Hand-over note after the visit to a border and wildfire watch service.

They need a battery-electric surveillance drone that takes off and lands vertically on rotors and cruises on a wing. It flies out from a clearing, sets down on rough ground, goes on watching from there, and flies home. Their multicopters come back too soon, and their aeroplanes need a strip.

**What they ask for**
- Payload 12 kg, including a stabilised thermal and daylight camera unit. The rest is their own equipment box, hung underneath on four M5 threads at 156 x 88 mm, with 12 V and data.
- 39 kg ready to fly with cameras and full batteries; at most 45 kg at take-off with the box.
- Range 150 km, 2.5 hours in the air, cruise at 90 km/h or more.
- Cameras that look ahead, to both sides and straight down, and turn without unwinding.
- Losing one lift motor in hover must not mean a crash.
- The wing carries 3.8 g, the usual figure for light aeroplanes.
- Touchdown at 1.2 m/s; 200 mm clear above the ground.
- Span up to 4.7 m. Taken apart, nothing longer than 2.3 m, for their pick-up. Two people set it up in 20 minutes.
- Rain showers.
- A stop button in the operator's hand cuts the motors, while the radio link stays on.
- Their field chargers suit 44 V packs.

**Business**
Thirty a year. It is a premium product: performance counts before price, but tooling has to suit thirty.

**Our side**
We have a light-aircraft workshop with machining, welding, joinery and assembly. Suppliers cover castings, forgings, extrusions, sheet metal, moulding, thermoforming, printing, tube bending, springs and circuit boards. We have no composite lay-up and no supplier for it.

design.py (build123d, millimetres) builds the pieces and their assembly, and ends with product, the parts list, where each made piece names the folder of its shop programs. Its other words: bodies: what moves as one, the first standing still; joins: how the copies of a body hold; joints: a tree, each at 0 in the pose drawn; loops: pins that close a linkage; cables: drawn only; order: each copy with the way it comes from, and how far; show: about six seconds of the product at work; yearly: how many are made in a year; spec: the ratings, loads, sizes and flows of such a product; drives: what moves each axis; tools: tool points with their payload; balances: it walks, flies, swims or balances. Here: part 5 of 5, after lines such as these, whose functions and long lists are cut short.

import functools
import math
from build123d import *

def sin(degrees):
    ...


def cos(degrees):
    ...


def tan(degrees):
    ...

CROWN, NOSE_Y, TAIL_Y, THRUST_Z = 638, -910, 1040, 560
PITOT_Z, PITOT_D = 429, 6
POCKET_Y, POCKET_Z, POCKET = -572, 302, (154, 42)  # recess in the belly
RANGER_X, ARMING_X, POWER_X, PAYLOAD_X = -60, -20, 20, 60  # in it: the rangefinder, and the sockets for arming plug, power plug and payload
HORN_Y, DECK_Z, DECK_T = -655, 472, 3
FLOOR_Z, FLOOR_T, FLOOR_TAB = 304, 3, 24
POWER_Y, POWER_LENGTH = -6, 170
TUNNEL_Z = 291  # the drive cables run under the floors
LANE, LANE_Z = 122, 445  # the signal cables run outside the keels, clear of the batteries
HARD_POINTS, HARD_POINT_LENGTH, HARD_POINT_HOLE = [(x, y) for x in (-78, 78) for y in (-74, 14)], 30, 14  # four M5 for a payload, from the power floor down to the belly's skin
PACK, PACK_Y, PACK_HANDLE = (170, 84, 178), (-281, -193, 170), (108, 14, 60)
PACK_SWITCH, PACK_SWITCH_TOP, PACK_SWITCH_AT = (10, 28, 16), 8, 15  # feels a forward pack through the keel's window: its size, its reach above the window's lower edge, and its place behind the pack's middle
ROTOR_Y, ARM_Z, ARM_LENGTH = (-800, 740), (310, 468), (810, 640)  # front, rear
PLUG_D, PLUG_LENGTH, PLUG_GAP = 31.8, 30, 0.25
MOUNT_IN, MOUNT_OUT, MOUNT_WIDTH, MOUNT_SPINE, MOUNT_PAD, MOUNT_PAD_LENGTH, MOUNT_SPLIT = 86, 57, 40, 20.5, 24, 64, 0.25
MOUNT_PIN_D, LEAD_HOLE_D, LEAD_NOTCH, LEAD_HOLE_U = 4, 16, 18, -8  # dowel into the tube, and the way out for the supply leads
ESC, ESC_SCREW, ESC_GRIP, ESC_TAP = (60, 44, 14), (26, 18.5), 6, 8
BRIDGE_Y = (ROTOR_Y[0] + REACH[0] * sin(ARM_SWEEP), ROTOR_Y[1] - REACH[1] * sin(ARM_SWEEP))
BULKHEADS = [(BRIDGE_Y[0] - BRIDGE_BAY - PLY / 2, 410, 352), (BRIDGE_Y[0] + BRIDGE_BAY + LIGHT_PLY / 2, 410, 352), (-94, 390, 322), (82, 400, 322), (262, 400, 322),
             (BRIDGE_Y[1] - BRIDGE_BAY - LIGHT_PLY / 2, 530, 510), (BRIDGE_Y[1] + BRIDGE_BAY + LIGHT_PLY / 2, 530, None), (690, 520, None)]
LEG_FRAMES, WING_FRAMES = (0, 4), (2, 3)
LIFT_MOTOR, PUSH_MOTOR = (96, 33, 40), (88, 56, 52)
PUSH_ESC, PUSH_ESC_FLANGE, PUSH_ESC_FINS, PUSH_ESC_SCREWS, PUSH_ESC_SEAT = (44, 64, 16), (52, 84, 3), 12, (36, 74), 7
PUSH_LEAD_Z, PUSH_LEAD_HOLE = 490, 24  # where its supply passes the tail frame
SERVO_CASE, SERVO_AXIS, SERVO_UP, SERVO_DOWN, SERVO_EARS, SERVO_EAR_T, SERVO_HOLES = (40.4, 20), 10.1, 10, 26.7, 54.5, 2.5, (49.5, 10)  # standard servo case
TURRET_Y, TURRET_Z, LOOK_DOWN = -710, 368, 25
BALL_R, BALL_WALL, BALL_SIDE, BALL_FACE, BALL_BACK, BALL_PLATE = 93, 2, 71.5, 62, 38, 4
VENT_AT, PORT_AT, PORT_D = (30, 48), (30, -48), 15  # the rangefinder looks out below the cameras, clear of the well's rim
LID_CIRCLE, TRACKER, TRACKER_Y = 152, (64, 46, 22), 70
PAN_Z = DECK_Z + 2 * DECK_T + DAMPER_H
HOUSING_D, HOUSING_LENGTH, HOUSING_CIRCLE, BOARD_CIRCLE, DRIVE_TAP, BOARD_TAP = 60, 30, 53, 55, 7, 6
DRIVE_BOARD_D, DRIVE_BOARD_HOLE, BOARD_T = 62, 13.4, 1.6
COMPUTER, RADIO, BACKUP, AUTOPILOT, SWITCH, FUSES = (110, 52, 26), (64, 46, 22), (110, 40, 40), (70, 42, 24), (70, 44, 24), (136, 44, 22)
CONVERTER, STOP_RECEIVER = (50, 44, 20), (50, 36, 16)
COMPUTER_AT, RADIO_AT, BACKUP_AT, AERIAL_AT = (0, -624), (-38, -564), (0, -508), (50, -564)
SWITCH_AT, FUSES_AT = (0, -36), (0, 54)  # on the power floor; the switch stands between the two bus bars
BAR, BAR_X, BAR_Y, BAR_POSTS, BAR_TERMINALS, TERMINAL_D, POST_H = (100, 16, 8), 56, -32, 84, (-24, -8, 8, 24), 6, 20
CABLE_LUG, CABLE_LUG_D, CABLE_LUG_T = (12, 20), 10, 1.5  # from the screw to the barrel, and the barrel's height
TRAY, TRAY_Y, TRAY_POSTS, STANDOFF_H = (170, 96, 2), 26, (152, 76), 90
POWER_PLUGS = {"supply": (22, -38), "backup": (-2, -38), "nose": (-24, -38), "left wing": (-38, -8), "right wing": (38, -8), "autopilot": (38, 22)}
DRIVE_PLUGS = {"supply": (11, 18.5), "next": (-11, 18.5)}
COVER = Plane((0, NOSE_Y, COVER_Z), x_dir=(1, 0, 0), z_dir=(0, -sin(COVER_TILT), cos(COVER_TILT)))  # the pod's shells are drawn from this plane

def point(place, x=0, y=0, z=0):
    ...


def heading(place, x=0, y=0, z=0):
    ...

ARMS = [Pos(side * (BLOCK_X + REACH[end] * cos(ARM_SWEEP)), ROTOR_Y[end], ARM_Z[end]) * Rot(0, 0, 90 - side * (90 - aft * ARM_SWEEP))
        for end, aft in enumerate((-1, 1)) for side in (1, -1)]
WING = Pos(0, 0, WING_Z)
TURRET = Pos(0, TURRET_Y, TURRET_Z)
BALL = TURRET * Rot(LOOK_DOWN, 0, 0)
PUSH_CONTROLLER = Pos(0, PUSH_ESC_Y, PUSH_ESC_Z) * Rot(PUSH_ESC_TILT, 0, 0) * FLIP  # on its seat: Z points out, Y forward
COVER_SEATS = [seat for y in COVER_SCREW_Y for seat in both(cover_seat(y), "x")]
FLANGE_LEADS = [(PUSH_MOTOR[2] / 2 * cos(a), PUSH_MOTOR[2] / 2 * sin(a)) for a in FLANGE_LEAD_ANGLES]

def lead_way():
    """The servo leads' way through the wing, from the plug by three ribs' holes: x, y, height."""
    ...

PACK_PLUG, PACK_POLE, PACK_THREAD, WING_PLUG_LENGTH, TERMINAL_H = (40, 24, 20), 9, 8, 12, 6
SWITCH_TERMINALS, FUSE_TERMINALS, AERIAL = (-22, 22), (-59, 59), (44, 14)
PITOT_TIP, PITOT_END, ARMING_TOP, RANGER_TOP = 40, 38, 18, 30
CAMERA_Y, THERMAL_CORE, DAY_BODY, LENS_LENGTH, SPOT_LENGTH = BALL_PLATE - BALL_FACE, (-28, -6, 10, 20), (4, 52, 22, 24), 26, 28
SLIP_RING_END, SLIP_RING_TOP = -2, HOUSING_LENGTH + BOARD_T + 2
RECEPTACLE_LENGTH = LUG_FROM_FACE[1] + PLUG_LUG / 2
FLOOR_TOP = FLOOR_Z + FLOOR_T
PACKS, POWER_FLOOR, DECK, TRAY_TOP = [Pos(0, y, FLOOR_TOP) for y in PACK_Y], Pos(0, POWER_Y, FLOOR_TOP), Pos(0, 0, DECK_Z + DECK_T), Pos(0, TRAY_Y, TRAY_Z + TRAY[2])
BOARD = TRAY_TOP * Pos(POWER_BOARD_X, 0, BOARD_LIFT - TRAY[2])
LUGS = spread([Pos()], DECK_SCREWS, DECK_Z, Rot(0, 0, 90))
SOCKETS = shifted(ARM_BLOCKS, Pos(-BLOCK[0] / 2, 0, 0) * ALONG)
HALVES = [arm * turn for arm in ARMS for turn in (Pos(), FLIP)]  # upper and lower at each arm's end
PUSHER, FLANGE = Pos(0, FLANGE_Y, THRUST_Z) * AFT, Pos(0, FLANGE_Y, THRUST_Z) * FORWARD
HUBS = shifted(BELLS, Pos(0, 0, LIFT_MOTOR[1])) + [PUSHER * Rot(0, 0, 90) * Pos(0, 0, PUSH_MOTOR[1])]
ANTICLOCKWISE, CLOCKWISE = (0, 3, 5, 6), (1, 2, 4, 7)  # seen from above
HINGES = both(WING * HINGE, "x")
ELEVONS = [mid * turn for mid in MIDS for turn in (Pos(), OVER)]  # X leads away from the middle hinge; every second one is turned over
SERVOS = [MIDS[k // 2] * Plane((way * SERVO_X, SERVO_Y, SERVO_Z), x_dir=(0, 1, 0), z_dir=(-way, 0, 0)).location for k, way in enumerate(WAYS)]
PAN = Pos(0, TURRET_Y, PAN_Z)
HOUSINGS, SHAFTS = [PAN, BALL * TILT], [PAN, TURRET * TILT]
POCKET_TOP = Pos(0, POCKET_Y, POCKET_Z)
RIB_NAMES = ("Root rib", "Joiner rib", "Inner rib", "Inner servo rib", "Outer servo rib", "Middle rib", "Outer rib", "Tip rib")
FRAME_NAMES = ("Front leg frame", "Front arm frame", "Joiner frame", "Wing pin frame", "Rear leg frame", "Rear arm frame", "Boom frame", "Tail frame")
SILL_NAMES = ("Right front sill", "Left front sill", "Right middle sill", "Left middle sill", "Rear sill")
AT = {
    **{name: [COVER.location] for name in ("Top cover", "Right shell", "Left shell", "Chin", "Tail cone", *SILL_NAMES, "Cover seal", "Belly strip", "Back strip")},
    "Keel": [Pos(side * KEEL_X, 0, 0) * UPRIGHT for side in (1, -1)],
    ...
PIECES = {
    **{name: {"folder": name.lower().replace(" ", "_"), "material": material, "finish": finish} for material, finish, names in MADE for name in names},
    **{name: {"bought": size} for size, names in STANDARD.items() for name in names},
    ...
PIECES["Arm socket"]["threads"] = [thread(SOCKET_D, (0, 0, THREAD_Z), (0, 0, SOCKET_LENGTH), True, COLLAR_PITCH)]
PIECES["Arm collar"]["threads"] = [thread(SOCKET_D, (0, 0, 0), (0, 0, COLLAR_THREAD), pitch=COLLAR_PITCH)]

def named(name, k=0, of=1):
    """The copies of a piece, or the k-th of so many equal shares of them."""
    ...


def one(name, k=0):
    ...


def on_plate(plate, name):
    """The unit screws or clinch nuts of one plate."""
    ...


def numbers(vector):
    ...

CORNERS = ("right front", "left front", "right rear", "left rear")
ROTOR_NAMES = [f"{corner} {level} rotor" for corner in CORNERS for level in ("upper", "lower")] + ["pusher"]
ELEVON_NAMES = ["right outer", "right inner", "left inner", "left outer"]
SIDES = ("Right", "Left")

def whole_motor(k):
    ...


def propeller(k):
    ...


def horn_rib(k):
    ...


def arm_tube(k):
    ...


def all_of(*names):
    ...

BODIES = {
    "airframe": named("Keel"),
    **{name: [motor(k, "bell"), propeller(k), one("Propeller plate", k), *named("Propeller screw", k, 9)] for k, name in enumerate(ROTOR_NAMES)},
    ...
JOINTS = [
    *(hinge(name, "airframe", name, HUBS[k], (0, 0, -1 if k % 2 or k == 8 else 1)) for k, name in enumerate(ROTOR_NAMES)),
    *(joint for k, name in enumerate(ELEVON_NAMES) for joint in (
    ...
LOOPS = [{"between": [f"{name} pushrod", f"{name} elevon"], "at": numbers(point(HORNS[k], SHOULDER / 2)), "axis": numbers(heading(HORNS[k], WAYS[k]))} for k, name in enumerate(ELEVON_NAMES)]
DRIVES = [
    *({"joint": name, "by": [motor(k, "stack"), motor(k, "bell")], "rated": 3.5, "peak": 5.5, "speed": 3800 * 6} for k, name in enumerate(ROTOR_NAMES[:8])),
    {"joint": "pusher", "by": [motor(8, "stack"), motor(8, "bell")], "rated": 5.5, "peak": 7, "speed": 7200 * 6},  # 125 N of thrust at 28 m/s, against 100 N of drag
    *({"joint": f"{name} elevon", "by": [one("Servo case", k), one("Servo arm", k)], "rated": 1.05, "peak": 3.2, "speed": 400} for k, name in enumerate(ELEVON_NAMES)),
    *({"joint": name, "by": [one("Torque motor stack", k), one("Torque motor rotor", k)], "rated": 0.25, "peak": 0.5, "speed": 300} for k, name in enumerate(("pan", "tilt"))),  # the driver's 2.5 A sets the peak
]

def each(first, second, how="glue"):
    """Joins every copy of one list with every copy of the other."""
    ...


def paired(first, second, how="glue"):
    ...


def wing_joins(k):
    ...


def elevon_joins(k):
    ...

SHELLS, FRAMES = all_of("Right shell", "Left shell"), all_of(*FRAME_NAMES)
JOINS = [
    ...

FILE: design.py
    *(join for k in range(4) for join in each([arm_tube(k)], [one("Stop ring", k)], "press") + each([arm_tube(k)], named("Motor mount", k, 4), "clamp")),
    *paired(named("Mount dowel"), named("Motor mount"), "press"),
    *(join for k in range(4) for join in each([one("Leg socket", k)], [one("Keel", k % 2), FRAMES[LEG_FRAMES[k // 2]]])), *paired(named("Foot"), named("Leg"), "press"),
    *paired(named("Wing socket"), named("Stub rib")), *paired(named("Wing plug"), named("Root rib")),
    *paired(named("Wing pin"), named("Root rib"), "press"), *paired(named("Wing lock nut"), named("Root rib"), "press"),
    *wing_joins(0), *wing_joins(1), *(join for k in range(4) for join in elevon_joins(k)),
    *paired(named("Torque motor stack"), named("Drive housing")), *paired(named("Torque motor rotor"), named("Drive shaft")), *paired(named("Encoder magnet"), named("Drive shaft")),
    *paired(named("Torque motor windings"), named("Drive board"), "solder"),
    *paired(named("Main bearing outer ring"), named("Drive housing"), "press"), *paired(named("Main bearing inner ring"), named("Drive shaft"), "press"),
    *paired(all_of("Slip ring case", "Slip ring rotor"), [one("Drive board"), one("Drive shaft")]),
    *paired(named("Idler inner ring"), named("Trunnion"), "press"), *paired(named("Idler outer ring"), named("Idler bush")),
    *each(named("Ball"), all_of("Idler bush", "Thermal pane", "Day pane", "Spot ranger", "Ball vent")),
]


# ---------------------------------------------------------------- order of assembly

ABOVE, BELOW, RIGHT, LEFT, AHEAD, BEHIND = (0, 0, 1), (0, 0, -1), (1, 0, 0), (-1, 0, 0), (0, -1, 0), (0, 1, 0)


def bring(copies, way=ABOVE, travel=60):
    return {"put": copies, "from": numbers(way), "travel": travel}


def put(name, k=0, of=1, way=ABOVE, travel=30):
    """A share of a piece's copies; the way is in their own axes."""
    return bring(named(name, k, of), heading(AT[name][k * (len(AT[name]) // of)], *way), travel)


def group(name, steps, way=ABOVE, travel=60):
    return [{"group": name, "steps": steps}, bring([f"@{name}"], way, travel)]


def start(*copies):
    return {"put": list(copies)}


def lug_steps(k, way=ABOVE):
    return group(f"lug {k + 1}", [start(all_of("Lug", "Nose lug")[k]), put("Lug insert", k, len(LUGS) + 1)], way)


def frame_steps(k):
    steps = [start(FRAMES[k])]
    if k in LEG_FRAMES:
        end = LEG_FRAMES.index(k)
        steps += [bring(named("Leg socket", end, 2), AHEAD), *(put(name, end, 2, travel=40) for name in ("Leg screw", "Leg washer", "Leg nut"))]
    return group(FRAME_NAMES[k].lower(), steps, travel=420) if len(steps) > 1 else [bring([FRAMES[k]], travel=420)]


def bridge_steps(end):
    def screws(up):
        return bring([copy for copy, seat in zip(named("Bridge screw"), AT["Bridge screw"]) if (seat.position.Y > 0) == end and heading(seat, 0, 0, up).Z > 0], (0, 0, up), 30)

    top = [start(one("Bridge plate")), bring(on_plate("Bridge plate", "Unit clinch nut"), BELOW)]
    steps = [start(one("Bridge plate", 2 * end + 1)), bring(named("Socket block", end, 2)), screws(-1), put("Block key", end, 2, BELOW),
             *([bring([one("Bridge plate", 2)])] if end else group("top of the front bridge", top)), screws(1)]
    return group(f"bridge {end + 1}", steps, RIGHT, 360)


def cleat_steps(k):
    return [{"put": [one(f"{SIDES[k]} cleat")], "path": [[0, 5, 0], [0, 0, 60]]}, put("Cleat screw", k, 2, travel=50), *(put(name, k, 2) for name in ("Cleat bolt", "Cleat washer", "Cleat nut"))]


def sill_steps(k, way):
    inserts = [insert for insert, sill, _ in JOINS if sill == one(SILL_NAMES[k]) and insert in named("Cover insert")]
    steps = [bring([insert], heading(COVER_SEATS[named("Cover insert").index(insert)], 0, 0, 1), 12) for insert in inserts]
    return group(SILL_NAMES[k].lower(), [start(one(SILL_NAMES[k])), *steps], way, 420)


def arm_steps(k):
    out = heading(ARMS[k], 1)
    steps = [start(arm_tube(k)), put("Arm plug", k, 4, BELOW, 50), put("Ferrule", k, 4, BELOW, 130),
             *group(f"collar {k + 1}", [start(one("Arm collar", k)), put("Collar seal", k, 4)], out, ARM_LENGTH[k // 2]), put("Stop ring", k, 4, travel=ARM_LENGTH[k // 2])]
    for n in (2 * k, 2 * k + 1):
        up = heading(HALVES[n], 0, 0, 1)
        steps += group(f"motor mount {n + 1}", [start(one("Motor mount", n)), put("Mount dowel", n, 8), bring(whole_motor(n), up), put("Motor screw", n, 9)], up)
    for n in (2 * k, 2 * k + 1):
        steps += [put("Clamp screw", n, 8, travel=70), put("Speed controller", n, 8), put("Controller screw", n, 8)]
    return group(f"{CORNERS[k]} arm", steps + [put("End cap", k, 4)], out, 130)


def elevon_steps(k):
    away = heading(ELEVONS[k], 1)
    return group(f"{ELEVON_NAMES[k]} elevon", [start(one("Elevon spar", k)), bring([horn_rib(k)], -away), bring([one("Elevon rib", k)], away),
                                               put("Elevon skin", 2 * k, 8), put("Elevon skin", 2 * k + 1, 8), put("Horn insert", k, 4, travel=8)], away)


def wing_steps(k):
    side, out = SIDES[k], (RIGHT, LEFT)[k]
    along, inner, outer = heading(HINGES[k], *out), (1, 2)[k], (0, 3)[k]
    root = [start(one("Root rib", k)), put("Wing lock nut", k, 2), put("Wing plug", k, 2), put("Wing pin", k, 2)]
    edge = [start(one("Middle hinge", k)), put("Middle hinge pin", k, 2, travel=60), *elevon_steps(inner), *elevon_steps(outer),
            bring([one("Root hinge", k)], -along), bring([one("Root hinge pin", k)], -along)]
    hatch = [start(one("Servo hatch", k))]
    for n in (2 * k, 2 * k + 1):
        hatch += [bring([one("Servo case", n), one("Servo arm", n)]), put("Servo screw", n, 4, travel=45)]
    inboard = -heading(AT["Spar cap"][k], 1)
    steps = [start(one(f"{side} lower skin")), bring([one(f"{side} nose strip")]), bring([one("Spar cap", k)]), bring([one("Spar web", k)]), bring([one("Hatch frame", k)]),
             bring([one(name, k) for name in RIB_NAMES[1:]], travel=90), bring(named("Web doubler")[k::2], inboard, 330), *group(f"{side.lower()} root rib", root, inboard),
             bring([one("Spar cap", k + 2)]), bring([one("Wing sleeve", k)], -Vector(out), 320),
             bring([one("Rear spar", k)], BEHIND), bring([one(f"{side} upper skin")], travel=90), {"put": [one(f"{side} foam core")], "in_place": "poured"},
             *group(f"{side.lower()} trailing edge", edge, heading(HINGES[k], 0, 1)),
             *group(f"{side.lower()} tip", [start(one(f"{side} tip")), bring([one("Tip hinge pin", k)], -along)], along),
             *group(f"{side.lower()} servo hatch", hatch, BELOW), put("Hatch screw", k, 2)]
    for n in (2 * k, 2 * k + 1):
        steps += [put("Pushrod", n, 4), put("Pushrod pin", n, 4)]
    return [*group(f"{side.lower()} wing", steps, out, 330), put("Wing lock washer", k, 2), put("Wing lock screw", k, 2)]


def drive_steps(k):
    up = heading(HOUSINGS[k], 0, 0, 1)
    return [start(one("Drive housing", k)), bring([one(f"Main bearing {part}", k) for part in ("outer ring", "balls", "inner ring")], -up), put("Drive shaft", k, 2, BELOW, 50),
            put("Rotor spacer", k, 2), bring([one(f"Torque motor {part}", k) for part in ("stack", "windings", "rotor")], up), put("Encoder magnet", k, 2),
            put("Drive board", k, 2), put("Drive board screw", k, 2)]


def in_ball(copies, sideways, aft=150):
    return {"put": copies, "path": [numbers(heading(BALL, 1) * sideways), numbers(heading(BALL, 0, 1) * aft)]}


BALL_STEPS = [start(one("Ball")), {"group": "tilt drive", "steps": drive_steps(1)}, in_ball(["@tilt drive"], 36), put("Tilt housing screw"),
              in_ball(named("Thermal camera"), 34), put("Day camera", way=BEHIND, travel=130), put("Camera screw"), put("Spot ranger", way=BELOW, travel=20), put("Ball vent", way=BELOW, travel=20),
              put("Thermal pane", way=AHEAD), put("Day pane", way=AHEAD),
              put("Idler bush"),
              *group("ball lid", [start(one("Ball lid")), put("Video tracker", travel=40), put("Tracker screw", travel=40)], heading(BALL, 0, 1)), put("Lid screw")]
TURRET_STEPS = [*drive_steps(0), bring(all_of("Slip ring case", "Slip ring rotor")), put("Turret plate", way=BELOW), put("Pan housing screw")]


def damper(k):
    return [one(f"Damper {part}", k) for part in ("lower stud", "rubber", "upper stud")]


def gel_mount(k):
    return [one(name, k) for name in ("Gel mount lower stud", "Gel mount", "Gel mount upper stud")]


DECK_STEPS = [start(one("Nose deck")), bring(on_plate("Nose deck", "Unit clinch nut"), BELOW), *(put(name) for name in ("Mission computer", "Radio", "Backup battery")), bring(on_plate("Nose deck", "Unit screw")),
              put("Satellite receiver", 0, 2), *(bring(damper(k)) for k in range(4)), put("Turret nut", 0, 2),
              *group("pan drive", TURRET_STEPS), put("Turret nut", 1, 2), put("Yoke", way=BELOW), put("Pan shaft screw"),
              *group("ball", BALL_STEPS, BELOW, 160), put("Tilt shaft screw"),
              *group("trunnion", [start(one("Trunnion")), bring(all_of("Idler outer ring", "Idler inner ring"), LEFT)], RIGHT, 30), put("Trunnion screw"),
              *(step for k in range(2) for step in (put("Cheek cap", k, 2, RIGHT), put("Cheek screw", k, 2)))]
POWER_STEPS = [start(one("Power floor")), bring(on_plate("Power floor", "Unit clinch nut"), BELOW), put("Hard point nut"), put("Bus post"), put("Tray post"), put("Post screw"), put("Bus bar"), put("Bus bar screw"),
               put("Cable lug"), put("Terminal washer"), put("Terminal screw"), put("Bus hood", travel=100), put("Main switch", travel=60), put("Fuse block", travel=130), bring(on_plate("Power floor", "Unit screw"))]
TRAY_STEPS = [start(one("Avionics tray")), bring(on_plate("Avionics tray", "Unit clinch nut"), BELOW), put("Board standoff", way=BELOW), put("Power board"), put("Power board screw"), put("Autopilot"),
              bring(on_plate("Avionics tray", "Unit screw"))]
CHIN_STEPS = [start(one("Chin")), put("Pitot", travel=60), *(put(name, way=BELOW, travel=60) for name in ("Arming socket", "Power socket", "Payload socket", "Rangefinder")),
              *(put(name, travel=40) for name in ("Arming nut", "Socket nut", "Rangefinder nut"))]
ORDER = [
    start(one("Keel", 1)),
    *(step for k in range(len(PACKS)) for step in group(f"battery floor {k + 1}", [start(one("Battery floor", k)), put("Battery clinch nut", k, len(PACKS))], RIGHT)),
    *group("power floor", POWER_STEPS, RIGHT), bring([one("Keel")], RIGHT), put("Pack switch"),
    *(step for k in range(len(BULKHEADS)) for step in frame_steps(k)), *bridge_steps(0), *bridge_steps(1), put("Satellite receiver", 1, 2, travel=160),
    *cleat_steps(0), *cleat_steps(1), put("Turret converter"), put("Stop receiver"), bring(on_plate("Bridge plate", "Unit screw")),
    *(step for k in range(len(LUGS)) for step in lug_steps(k)),
    *sill_steps(4, COVER.y_dir), *(step for k in range(4) for step in sill_steps(k, (RIGHT, LEFT)[k % 2])),
    bring(named("Pod sleeve"), RIGHT, 400), bring([one("Stub rib")], RIGHT), bring([one("Stub rib", 1)], LEFT), put("Wing socket", 0, 2), put("Wing socket", 1, 2),
    bring(named("Tail boom"), BEHIND, 200), *group("tail cone", [start(one("Tail cone")), put("Tail controller insert")], BEHIND, 220),
    *group("chin", CHIN_STEPS, AHEAD, 200), bring(named("Belly strip"), BELOW), bring(named("Back strip")),
    bring(named("Right shell"), RIGHT, 220), bring(named("Left shell"), LEFT, 220), put("Hard point", way=BELOW, travel=50),
    *(step for k in range(4) for step in group(f"socket {k + 1}", [start(one("Arm socket", k)), put("Arm receptacle", k, 4, travel=80), put("Arm key", k, 4)], heading(ARMS[k], 1), 130)),
    *(step for k in range(4) for step in (put("Leg", k, 4, BELOW, 110), put("Foot", k, 4, BELOW))),
    *group("pusher drive", [start(one("Pusher flange")), bring(whole_motor(8), BEHIND), put("Motor screw", 8, 9, travel=50)], BEHIND), put("Cross bolt", 0, 2, travel=70), put("Cross bolt nut", 0, 2, travel=50),
    put("Pusher controller"), put("Tail controller screw"),
    bring(named("Joiner"), RIGHT, 700), put("Cross bolt", 1, 2, travel=70), put("Cross bolt nut", 1, 2),
    *(bring(gel_mount(k)) for k in range(4)), *group("avionics tray", TRAY_STEPS, travel=260), put("Tray nut"),
    *group("nose deck", DECK_STEPS, travel=240), put("Deck screw"),
    *(step for k in range(4) for step in arm_steps(k)), *wing_steps(0), *wing_steps(1),
    *(bring([one("Battery", k), *named("Battery screw", k, len(PACKS))], travel=360) for k in range(len(PACKS))), bring(named("Cover seal"), COVER.z_dir, 160),
    *group("top cover", [start(one("Top cover")), *lug_steps(len(LUGS), -COVER.z_dir)], COVER.z_dir, 160), *(put("Cover screw", k, len(COVER_SEATS)) for k in range(len(COVER_SEATS))), put("Nose screw", travel=80),
    *(step for k in range(9) for step in (bring([propeller(k)], heading(HUBS[k], 0, 0, 1)), bring([one("Propeller plate", k)], heading(HUBS[k], 0, 0, 1)), put("Propeller screw", k, 9))),
]



def cable(d, finish, *way):
    """A cable through corners, each rounded to over three diameters. A body's name among them holds for the corners after it."""
    stops, body = [], "airframe"
    for item in way:
        if isinstance(item, str):
            body = item
        else:
            stops.append((body, Vector(item)))
    through = [(*stops[0], (stops[1][1] - stops[0][1]).normalized())]
    for (_, a), (body, b), (_, c) in zip(stops, stops[1:], stops[2:]):
        into, out = (b - a).normalized(), (c - b).normalized()
        cut = 3.1 * d * tan(into.get_angle(out) / 2)
        through += [(body, b - into * cut, into), (body, b + out * cut, out)]
    through.append((*stops[-1], (stops[-1][1] - stops[-2][1]).normalized()))
    return {"d": d, "finish": finish, "through": [[body, numbers(at), numbers(way)] for body, at, way in through]}


def twin(d, apart, *way):
    """A red and a black core side by side."""
    return [cable(d, finish, *(item if isinstance(item, str) else Vector(item) + Vector(apart) * side / 2 for item in way)) for side, finish in ((-1, RED), (1, DARK))]


def seen_from(place, *spots):
    return [point(place, *spot) for spot in spots]


def at_height(spot, z):
    return Vector(spot.X, spot.Y, z)


def arch(a, b, z):
    """Up from one terminal, across and down to another."""
    return [a, at_height(a, z), at_height(b, z), b]


def servo_lead(k):
    """Supply, ground and pulse, with a loop that lets the hatch down."""
    side, lane = 1 if k < 2 else -1, 3 if k in (1, 2) else -3
    way = [*seen_from(WING, *((side * x, y + lane, z) for x, y, z in lead_way())),
           *seen_from(SERVOS[k], (lane - 75, 0, -16 - SERVO_DOWN), (SERVO_AXIS + 12, 0, -16 - SERVO_DOWN), (SERVO_AXIS + 12, 0, 4 - SERVO_DOWN), (SERVO_AXIS, 0, 4 - SERVO_DOWN))]
    return [*twin(1.6, (0, 0, 3.4), *way), cable(1.6, "#c8641e plastic", *way)]


def arm_supply(k, lane):
    """One controller's pair and the bus, from its fuse to the arm's socket."""
    side = 1 if k < 2 else -1
    inboard = point(SOCKETS[k], 0, lane, 0.4 * lane * side * (-1) ** k - 50)
    outlet = Vector(inboard.X, POWER_Y + FUSES_AT[1] - side * FUSES[1] / 2, TUNNEL_Z)
    way = [at_height(inboard, TUNNEL_Z + 2)] if k < 2 else [(inboard.X, 294, TUNNEL_Z), (inboard.X, 336, inboard.Z), inboard]
    return cable(10, DARK, outlet, *way, point(AT["Arm receptacle"][k], 0, -lane, RECEPTACLE_LENGTH))


def controller_leads(k):
    """Supply and bus along the tube to a lift motor's controller, and the three phases round the end cap."""
    plug = MOUNT_OUT - ARM_LENGTH[k // 4] + PLUG_LENGTH - PLUG_GAP
    return [*(cable(d, finish, *seen_from(HALVES[k], (plug, lane, z), (LEAD_HOLE_U - lane, lane, z), (LEAD_HOLE_U - lane, MOUNT_WIDTH / 2, z)))
              for d, finish, lane, z in ((4.3, RED, -2.2, 2.2), (4.3, DARK, 2.2, 2.2), (3, SIGNAL, 0, 5.4))),
            *(cable(3.8, DARK, *seen_from(HALVES[k], (ESC[0] / 2, y, -19), (84, y, -19), (84, y, 25.5), (math.sqrt((LIFT_MOTOR[0] / 2 - 1.5) ** 2 - y * y), y, 25.5))) for y in (23.2, 27.1, 31))]


def battery_lead(y, lug, lane, finish):
    """From a pack's plug, along its lane past the next pack's handle, and down to the bus bar."""
    top, toward = at_height(LUG_TOPS[lug], PACK_PLUG_Z), math.copysign(1, POWER_Y - y)
    pole, x = Vector(math.copysign(PACK_POLE, top.X), y + toward * PACK_PLUG[1] / 2, top.Z), math.copysign(lane, top.X)
    past = [(x, top.Y - 70 * toward, top.Z)] if lane != LUG_X else []
    return cable(7.5, finish, pole, pole + Vector(0, 14 * toward, 0), (x, pole.Y + 52 * toward, top.Z), *past, top, LUG_TOPS[lug])


def turret_core(d, finish, lane, *end):
    """From the slip ring over the yoke, under the cheek cap and through the trunnion into the ball."""
    arc = ((ARCH_R * sin(a) / cos(6.5), ARCH_R * cos(a) / cos(6.5)) for a in (12, 25, 38))
    way = [(0, PAN_Z - TURRET_Z + SLIP_RING_END), (0, ARCH_R), *arc, (81.6, 64.5), (81.6, 32), (87, 20), (87, 0), (70, 0)]
    return cable(d, finish, "yoke", *seen_from(TURRET, *((x, lane, z) for x, z in way)), "ball", *seen_from(BALL, (56.5, 0, lane), (56.5, 30, lane)), *end)


def to_tilt_board(lane):
    """From the back of the cameras to one pin of the tilt board's plug."""
    x, y = DRIVE_PLUGS["supply"]
    return [point(BALL, 0, 30, lane), *seen_from(HOUSINGS[1], (x - lane, y, HOUSING_LENGTH + 22), (x - lane, y, HOUSING_LENGTH + BOARD_T))]


def on_top(name, size, x, y):
    return point(AT[name][0], x, y, size[2])


def on_socket(x, dx=0, dy=0):
    return point(POCKET_TOP, x + dx, dy, ARMING_TOP)


RED, DARK, SIGNAL = "red rubber", "black rubber", "#70747a plastic"
LUG_TOPS = [point(lug, 0, *CABLE_LUG) for lug in AT["Cable lug"]]
PACK_PLUG_Z, LUG_X = FLOOR_TOP + PACK[2] + PACK_PLUG[2] / 2, BAR_X - CABLE_LUG[0]
SWITCH_POLES = [point(AT["Main switch"][0], x, 0, SWITCH[2] + TERMINAL_H) for x in SWITCH_TERMINALS]
FUSE_POLES = [point(AT["Fuse block"][0], x, 0, FUSES[2] + TERMINAL_H) for x in FUSE_TERMINALS]
PLUGS = {name: point(BOARD, *at, BOARD_T) for name, at in POWER_PLUGS.items()}
PILOT_BOX = AT["Autopilot"][0]
SWITCH_Y, SWITCH_TOP, PORT_Z, COMPUTER_X = POWER_Y + BAR_Y, FLOOR_TOP + SWITCH[2], DECK_Z + 20, COMPUTER[0] / 2
NEXT_PLUG = point(HOUSINGS[1], *DRIVE_PLUGS["next"], HOUSING_LENGTH + BOARD_T)
ARCH_R = BALL_R + 10.4

# Rails
#   44 V, three batteries, each behind its own fuse, in parallel on the hooded bus bars: 150 A in hover, 500 A for seconds, to which the autopilot holds the controllers (16 mm2 a lead and pack, 25 mm2 through the switch)
#     drives: main switch, shut only while the arming plug is in and the stop receiver hears the operator's stop button released; once the autopilot has signalled the take-off, and until that plug is pulled, only a stop that it hears opens it > fuse block
#             > each lift motor: its own slow fuse of 60 A > 2 x 6 mm2 and CAN > controller of 80 A > 3 x 4 mm2; 19 A in hover, 37 A rated and 58 A peak, sensorless
#             > the pusher: slow fuse of 150 A > 2 x 16 mm2 and CAN > controller of 160 A > 3 x 10 mm2; 110 A rated and 140 A peak
#     the switch's two outlets are live only while the power plug is in; the same plug carries the backup battery's current, so without it everything is off
#       outlet of 5 A > power board, stop receiver. The backup battery (21.6 V, fuse and diode of 10 A) takes the board over: 6.7 A at most, with the cells empty
#       outlet of 10 A > turret converter and the backup battery's charger; these loads drop out with the main supply
#   12 V 10 A from the turret converter: pan drive board 2.5 A; through the slip ring the tilt drive board 2.5 A and the cameras 1 A; payload socket 4 A
#     slip ring: three ways for each pole, two for CAN to the tilt board and tracker, four for the tracker's video by Ethernet to the mission computer
#     each drive board: three-phase driver for one torque motor, and the magnetic angle sensor under it; no brakes
#   12 V 5 A from the power board: mission computer > radio, 1.7 A
#   7.4 V 2 x 5 A from the power board: two elevon servos a wing, with their pulses from the autopilot
#   5 V 3 A from the power board: autopilot > CAN to the fuse block's hub, the rear satellite receiver and the computer's hub (pitot, altimeter, front receiver, turret, payload)
#   The heading comes from the two satellite receivers' baseline and their compasses, half a metre from the main current's loop
# The plugs at the units, the sleeves where a lead passes a metal edge and the ties along the keels aren't drawn
CABLES = [
    *(battery_lead(y, lug, lane, finish) for y, lugs, lane in zip(PACK_Y, ((2, 5), (3, 4), (1, 6)), (61, LUG_X, LUG_X)) for lug, finish in zip(lugs, (RED, DARK))),
    cable(9, RED, *arch(LUG_TOPS[0], SWITCH_POLES[0], 386)),
    cable(9, RED, *arch(SWITCH_POLES[1], FUSE_POLES[0], 372)),
    cable(9, DARK, *arch(LUG_TOPS[7], FUSE_POLES[1], 386)),
    *(cable(3, finish, *arch(Vector(12 + dx, SWITCH_Y - 8, SWITCH_TOP), PLUGS["supply"] + Vector(dx, 0, 0), 442)) for dx, finish in ((-2.5, RED), (2.5, DARK))),
    cable(4, SIGNAL, (12, POWER_Y + SWITCH_AT[1] + SWITCH[0] / 2, FLOOR_TOP + 12), point(AT["Fuse block"][0], 12, -FUSES[1] / 2, 12)),  # the switch's ground and bus
    *(arm_supply(k, lane) for k in range(4) for lane in (-6.2, 6.2)),
    *(cable(d, finish, *(Vector(spot) + Vector(x, 0, z) for spot in ((0, POWER_Y + FUSES_AT[1] + FUSES[1] / 2, TUNNEL_Z), (0, 286, TUNNEL_Z), (0, 385, 392), (0, 560, 392), (0, 655, PUSH_LEAD_Z), (0, 740, PUSH_LEAD_Z))),
            *seen_from(PUSH_CONTROLLER, (x, PUSH_ESC[1] / 2 + 30, -11.5), (x, PUSH_ESC[1] / 2, -11.5))) for d, finish, x, z in ((7.5, RED, -5.5, 0), (3, SIGNAL, 0, 0), (7.5, DARK, 5.5, 0))),
    *(lead for k in range(8) for lead in controller_leads(k)),
    *(cable(6, DARK, *seen_from(PUSH_CONTROLLER, (x, -PUSH_ESC[1] / 2, -11.5), (x, -PUSH_ESC[1] / 2 - 14, -11.5)), *seen_from(FLANGE, (x, y, 20), (x, y, 0))) for x, y in FLANGE_LEADS),
    cable(4, SIGNAL, point(PILOT_BOX, AUTOPILOT[0] / 2, -12, 14), (58, 79, 428), (58, 79, 396), (-8, 63, 396), on_top("Fuse block", FUSES, -8, 15)),
    cable(4, SIGNAL, *arch(PLUGS["autopilot"], point(PILOT_BOX, POWER_PLUGS["autopilot"][1], 0, AUTOPILOT[2]), 468)),
    *(cable(4, SIGNAL, PLUGS[name], at_height(PLUGS[name], 526), (side * 120, PLUGS[name].Y, 526), *seen_from(AT["Wing socket"][k], (0, 0, 40), (0, 0, WING_PLUG_LENGTH)))
      for k, (name, side) in enumerate((("right wing", 1), ("left wing", -1)))),
    *(core for k in range(4) for core in servo_lead(k)),
    cable(4, RED, PLUGS["nose"], at_height(PLUGS["nose"], 446), (-LANE, PLUGS["nose"].Y, 446), (-LANE, -375, 446), (-LANE, -420, PORT_Z), (-64, -445, PORT_Z), (-64, -520, PORT_Z),
          (-78, -535, PORT_Z), (-78, -612, PORT_Z), (-COMPUTER_X, -612, PORT_Z)),
    cable(4, RED, *arch(point(AT["Backup battery"][0], POWER_X - 3), on_socket(POWER_X, -3, -2), 450)),
    cable(4, RED, on_socket(POWER_X, 2, 0), at_height(on_socket(POWER_X, 2, 0), 438), (POWER_X + 2, -430, 438), (-LANE + 6, -400, 438), (-LANE + 6, -20, 438), (-60, -20, 438), at_height(PLUGS["backup"], 438), PLUGS["backup"]),
    cable(3, SIGNAL, *arch(on_socket(POWER_X, -2, 3), on_top("Stop receiver", STOP_RECEIVER, 14, -8), 372)),
    cable(4, RED, *arch(on_socket(ARMING_X), on_top("Stop receiver", STOP_RECEIVER, 0, -8), 372)),
    cable(3, SIGNAL, on_top("Stop receiver", STOP_RECEIVER, 14, 14), at_height(on_top("Stop receiver", STOP_RECEIVER, 14, 14), 421), (LANE - 8, BRIDGE_Y[0] + 14, 421), (LANE - 8, TRAY_Y + 8, 421),
          point(PILOT_BOX, 8, -AUTOPILOT[1] / 2, 12)),  # signals the take-off
    *(cable(3, SIGNAL, point(switch, 0, PACK_SWITCH_TOP, PACK_SWITCH[2] / 2), (LANE - 8, switch.position.Y, z), (LANE - 8, TRAY_Y + y, z), point(PILOT_BOX, y, -AUTOPILOT[1] / 2, 12))
      for switch, y, z in zip(AT["Pack switch"], (1, -6), (415, 408))),
    cable(4, RED, on_top("Stop receiver", STOP_RECEIVER, 0, 8), at_height(on_top("Stop receiver", STOP_RECEIVER, 0, 8), 400), (-LANE, BRIDGE_Y[0] + 8, 400), (-LANE, SWITCH_Y, 400), (-10, SWITCH_Y, 400), (-10, SWITCH_Y, SWITCH_TOP)),
    cable(4, RED, on_top("Turret converter", CONVERTER, 15, 8), at_height(on_top("Turret converter", CONVERTER, 15, 8), 400), (LANE, BRIDGE_Y[0] + 8, 400), (LANE, SWITCH_Y, 400), (18, SWITCH_Y, 400), (18, SWITCH_Y, SWITCH_TOP)),
    cable(4, RED, *arch(on_top("Turret converter", CONVERTER, -6, -14), point(AT["Backup battery"][0], 29), 420)),
    cable(4, RED, *arch(on_top("Turret converter", CONVERTER, 20, -14), on_socket(PAYLOAD_X, 0, 3), 372)),
    cable(4, SIGNAL, *arch(on_socket(PAYLOAD_X, 0, -3), point(AT["Mission computer"][0], 42, 16), 440)),
    cable(4, SIGNAL, point(PILOT_BOX, -16, -AUTOPILOT[1] / 2, 16), (LANE, TRAY_Y - 16, 430), (LANE, -370, 430), (LANE, -420, PORT_Z + 3), (64, -445, PORT_Z + 3), (64, -530, PORT_Z + 3),
          (78, -560, PORT_Z + 3), (78, -612, PORT_Z + 3), (COMPUTER_X, -612, PORT_Z + 3)),
    cable(4, SIGNAL, point(POCKET_TOP, RANGER_X, 0, RANGER_TOP), (RANGER_X, POCKET_Y, 400), (-104, -590, 400), (-104, -590, PORT_Z), (-88, -636, PORT_Z), (-COMPUTER_X, -636, PORT_Z)),
    cable(4, SIGNAL, (0, NOSE_Y + PITOT_END, PITOT_Z), (0, -863, PITOT_Z), (22, -842, 440), (36, -812, 480), (60, -765, 482), (78, -660, PORT_Z), (78, -636, PORT_Z), (COMPUTER_X, -636, PORT_Z)),
    cable(4, SIGNAL, (RADIO_AT[0], RADIO_AT[1] - RADIO[1] / 2, 488), (RADIO_AT[0], COMPUTER_AT[1] + COMPUTER[1] / 2, 488)),
    cable(4, SIGNAL, (AERIAL_AT[0], AERIAL_AT[1] - AERIAL[0] / 2, 481), (AERIAL_AT[0], COMPUTER_AT[1] + COMPUTER[1] / 2, 481)),
    cable(4, SIGNAL, *seen_from(AT["Satellite receiver"][1], (AERIAL[0] / 2, 0, 6), (50, 0, 6), (50, -25, 34)), (50, 345, 528), (50, 322, LANE_Z), (LANE, 312, LANE_Z), (LANE, TRAY_Y + 16, LANE_Z),
          (100, TRAY_Y + 16, 430), point(PILOT_BOX, 16, -AUTOPILOT[1] / 2, 16)),
    cable(4, SIGNAL, *arch(on_top("Mission computer", COMPUTER, -2.5, -14), point(PAN, -2.5, 0, SLIP_RING_TOP), 540)),
    cable(4, SIGNAL, *arch(on_top("Mission computer", COMPUTER, -11, -14), point(PAN, *DRIVE_PLUGS["next"], HOUSING_LENGTH + BOARD_T), 542)),
    cable(4, RED, *arch(on_top("Turret converter", CONVERTER, -21, 6), point(PAN, 2.5, 0, SLIP_RING_TOP), 540)),
    cable(4, RED, *arch(on_top("Turret converter", CONVERTER, -15, 6), point(PAN, *DRIVE_PLUGS["supply"], HOUSING_LENGTH + BOARD_T), 542)),
    *(turret_core(d, finish, lane, *to_tilt_board(lane)) for d, finish, lane in ((1.6, RED, -3.1), (2, SIGNAL, -1.2), (1.6, DARK, 0.7))),  # plus, the CAN pair, minus
    turret_core(2.4, "#2a62b0 plastic", 2.8, *seen_from(BALL, (5, 30, 2.8), (5, TRACKER_Y - TRACKER[2], 2.8))),  # video
    *(cable(d, finish, "ball", *seen_from(BALL, (-9, TRACKER_Y - TRACKER[2], lane - DRIVE_PLUGS["next"][0]), (-9, DRIVE_PLUGS["next"][1], lane - DRIVE_PLUGS["next"][0])), NEXT_PLUG + heading(BALL, 0, 0, 1) * lane)
      for d, finish, lane in ((1.6, RED, -2), (2, SIGNAL, 0), (1.6, DARK, 2))),
    *(cable(4, SIGNAL, "ball", *seen_from(BALL, (x, y, z), (x, TRACKER_Y - TRACKER[2], z))) for x, y, z in ((22, DAY_BODY[2], 12), (-14, THERMAL_CORE[2], 4))),
    *(cable(1.6, finish, "ball", *seen_from(BALL, (x, CAMERA_Y + SPOT_LENGTH, PORT_AT[1]), (x, 34, PORT_AT[1]), (x, 34, -16), (x, TRACKER_Y - TRACKER[2], -16)))
      for x, finish in zip(range(PORT_AT[0] - 6, PORT_AT[0], 2), (RED, SIGNAL, DARK))),  # the spot ranger's plus, data and minus
]


def spin(turns):
    return {name: 360 * turns * (-1 if k in CLOCKWISE else 1) for k, name in enumerate(ROTOR_NAMES[:8])}


def elevons(right, left):
    return {f"{name} elevon": right if k < 2 else left for k, name in enumerate(ELEVON_NAMES)}


product = {
    "name": "VTOL hover plane",
    "yearly": 30,
    "pieces": PIECES,
    "bodies": BODIES,
    "joins": JOINS,
    "joints": JOINTS,
    "loops": LOOPS,
    "drives": DRIVES,
    # The rated payload counts the turret; the other 10 kg hang on the four hard points, and the rear battery then stays out
    "tools": [{"on": "Power floor-1", "at": numbers(point(POWER_FLOOR, 0, (HARD_POINTS[0][1] + HARD_POINTS[1][1]) / 2, -FLOOR_T - HARD_POINT_LENGTH)), "payload_kg": 12}],
    "balances": True,
    "cables": CABLES,
    "order": ORDER,
    "show": [{"move": {**spin(2), "tilt": 65, **elevons(20, 20)}, "seconds": 1.5, "steady": True},
             {"move": {**spin(4), "pusher": 720, "tilt": 0, "pan": 90, **elevons(-20, -20)}, "seconds": 1.5, "steady": True},
             {"move": {**spin(5), "pusher": 1800, "tilt": -30, "pan": -90, **elevons(20, -20)}, "seconds": 1.5, "steady": True},
             {"move": {**spin(7), "pusher": 2160, "tilt": 0, "pan": 0, **elevons(0, 0)}, "seconds": 1.5, "steady": True}],
    "spec": {"size": [4200, None, None], "grams": 39000, "volts": 44},
}
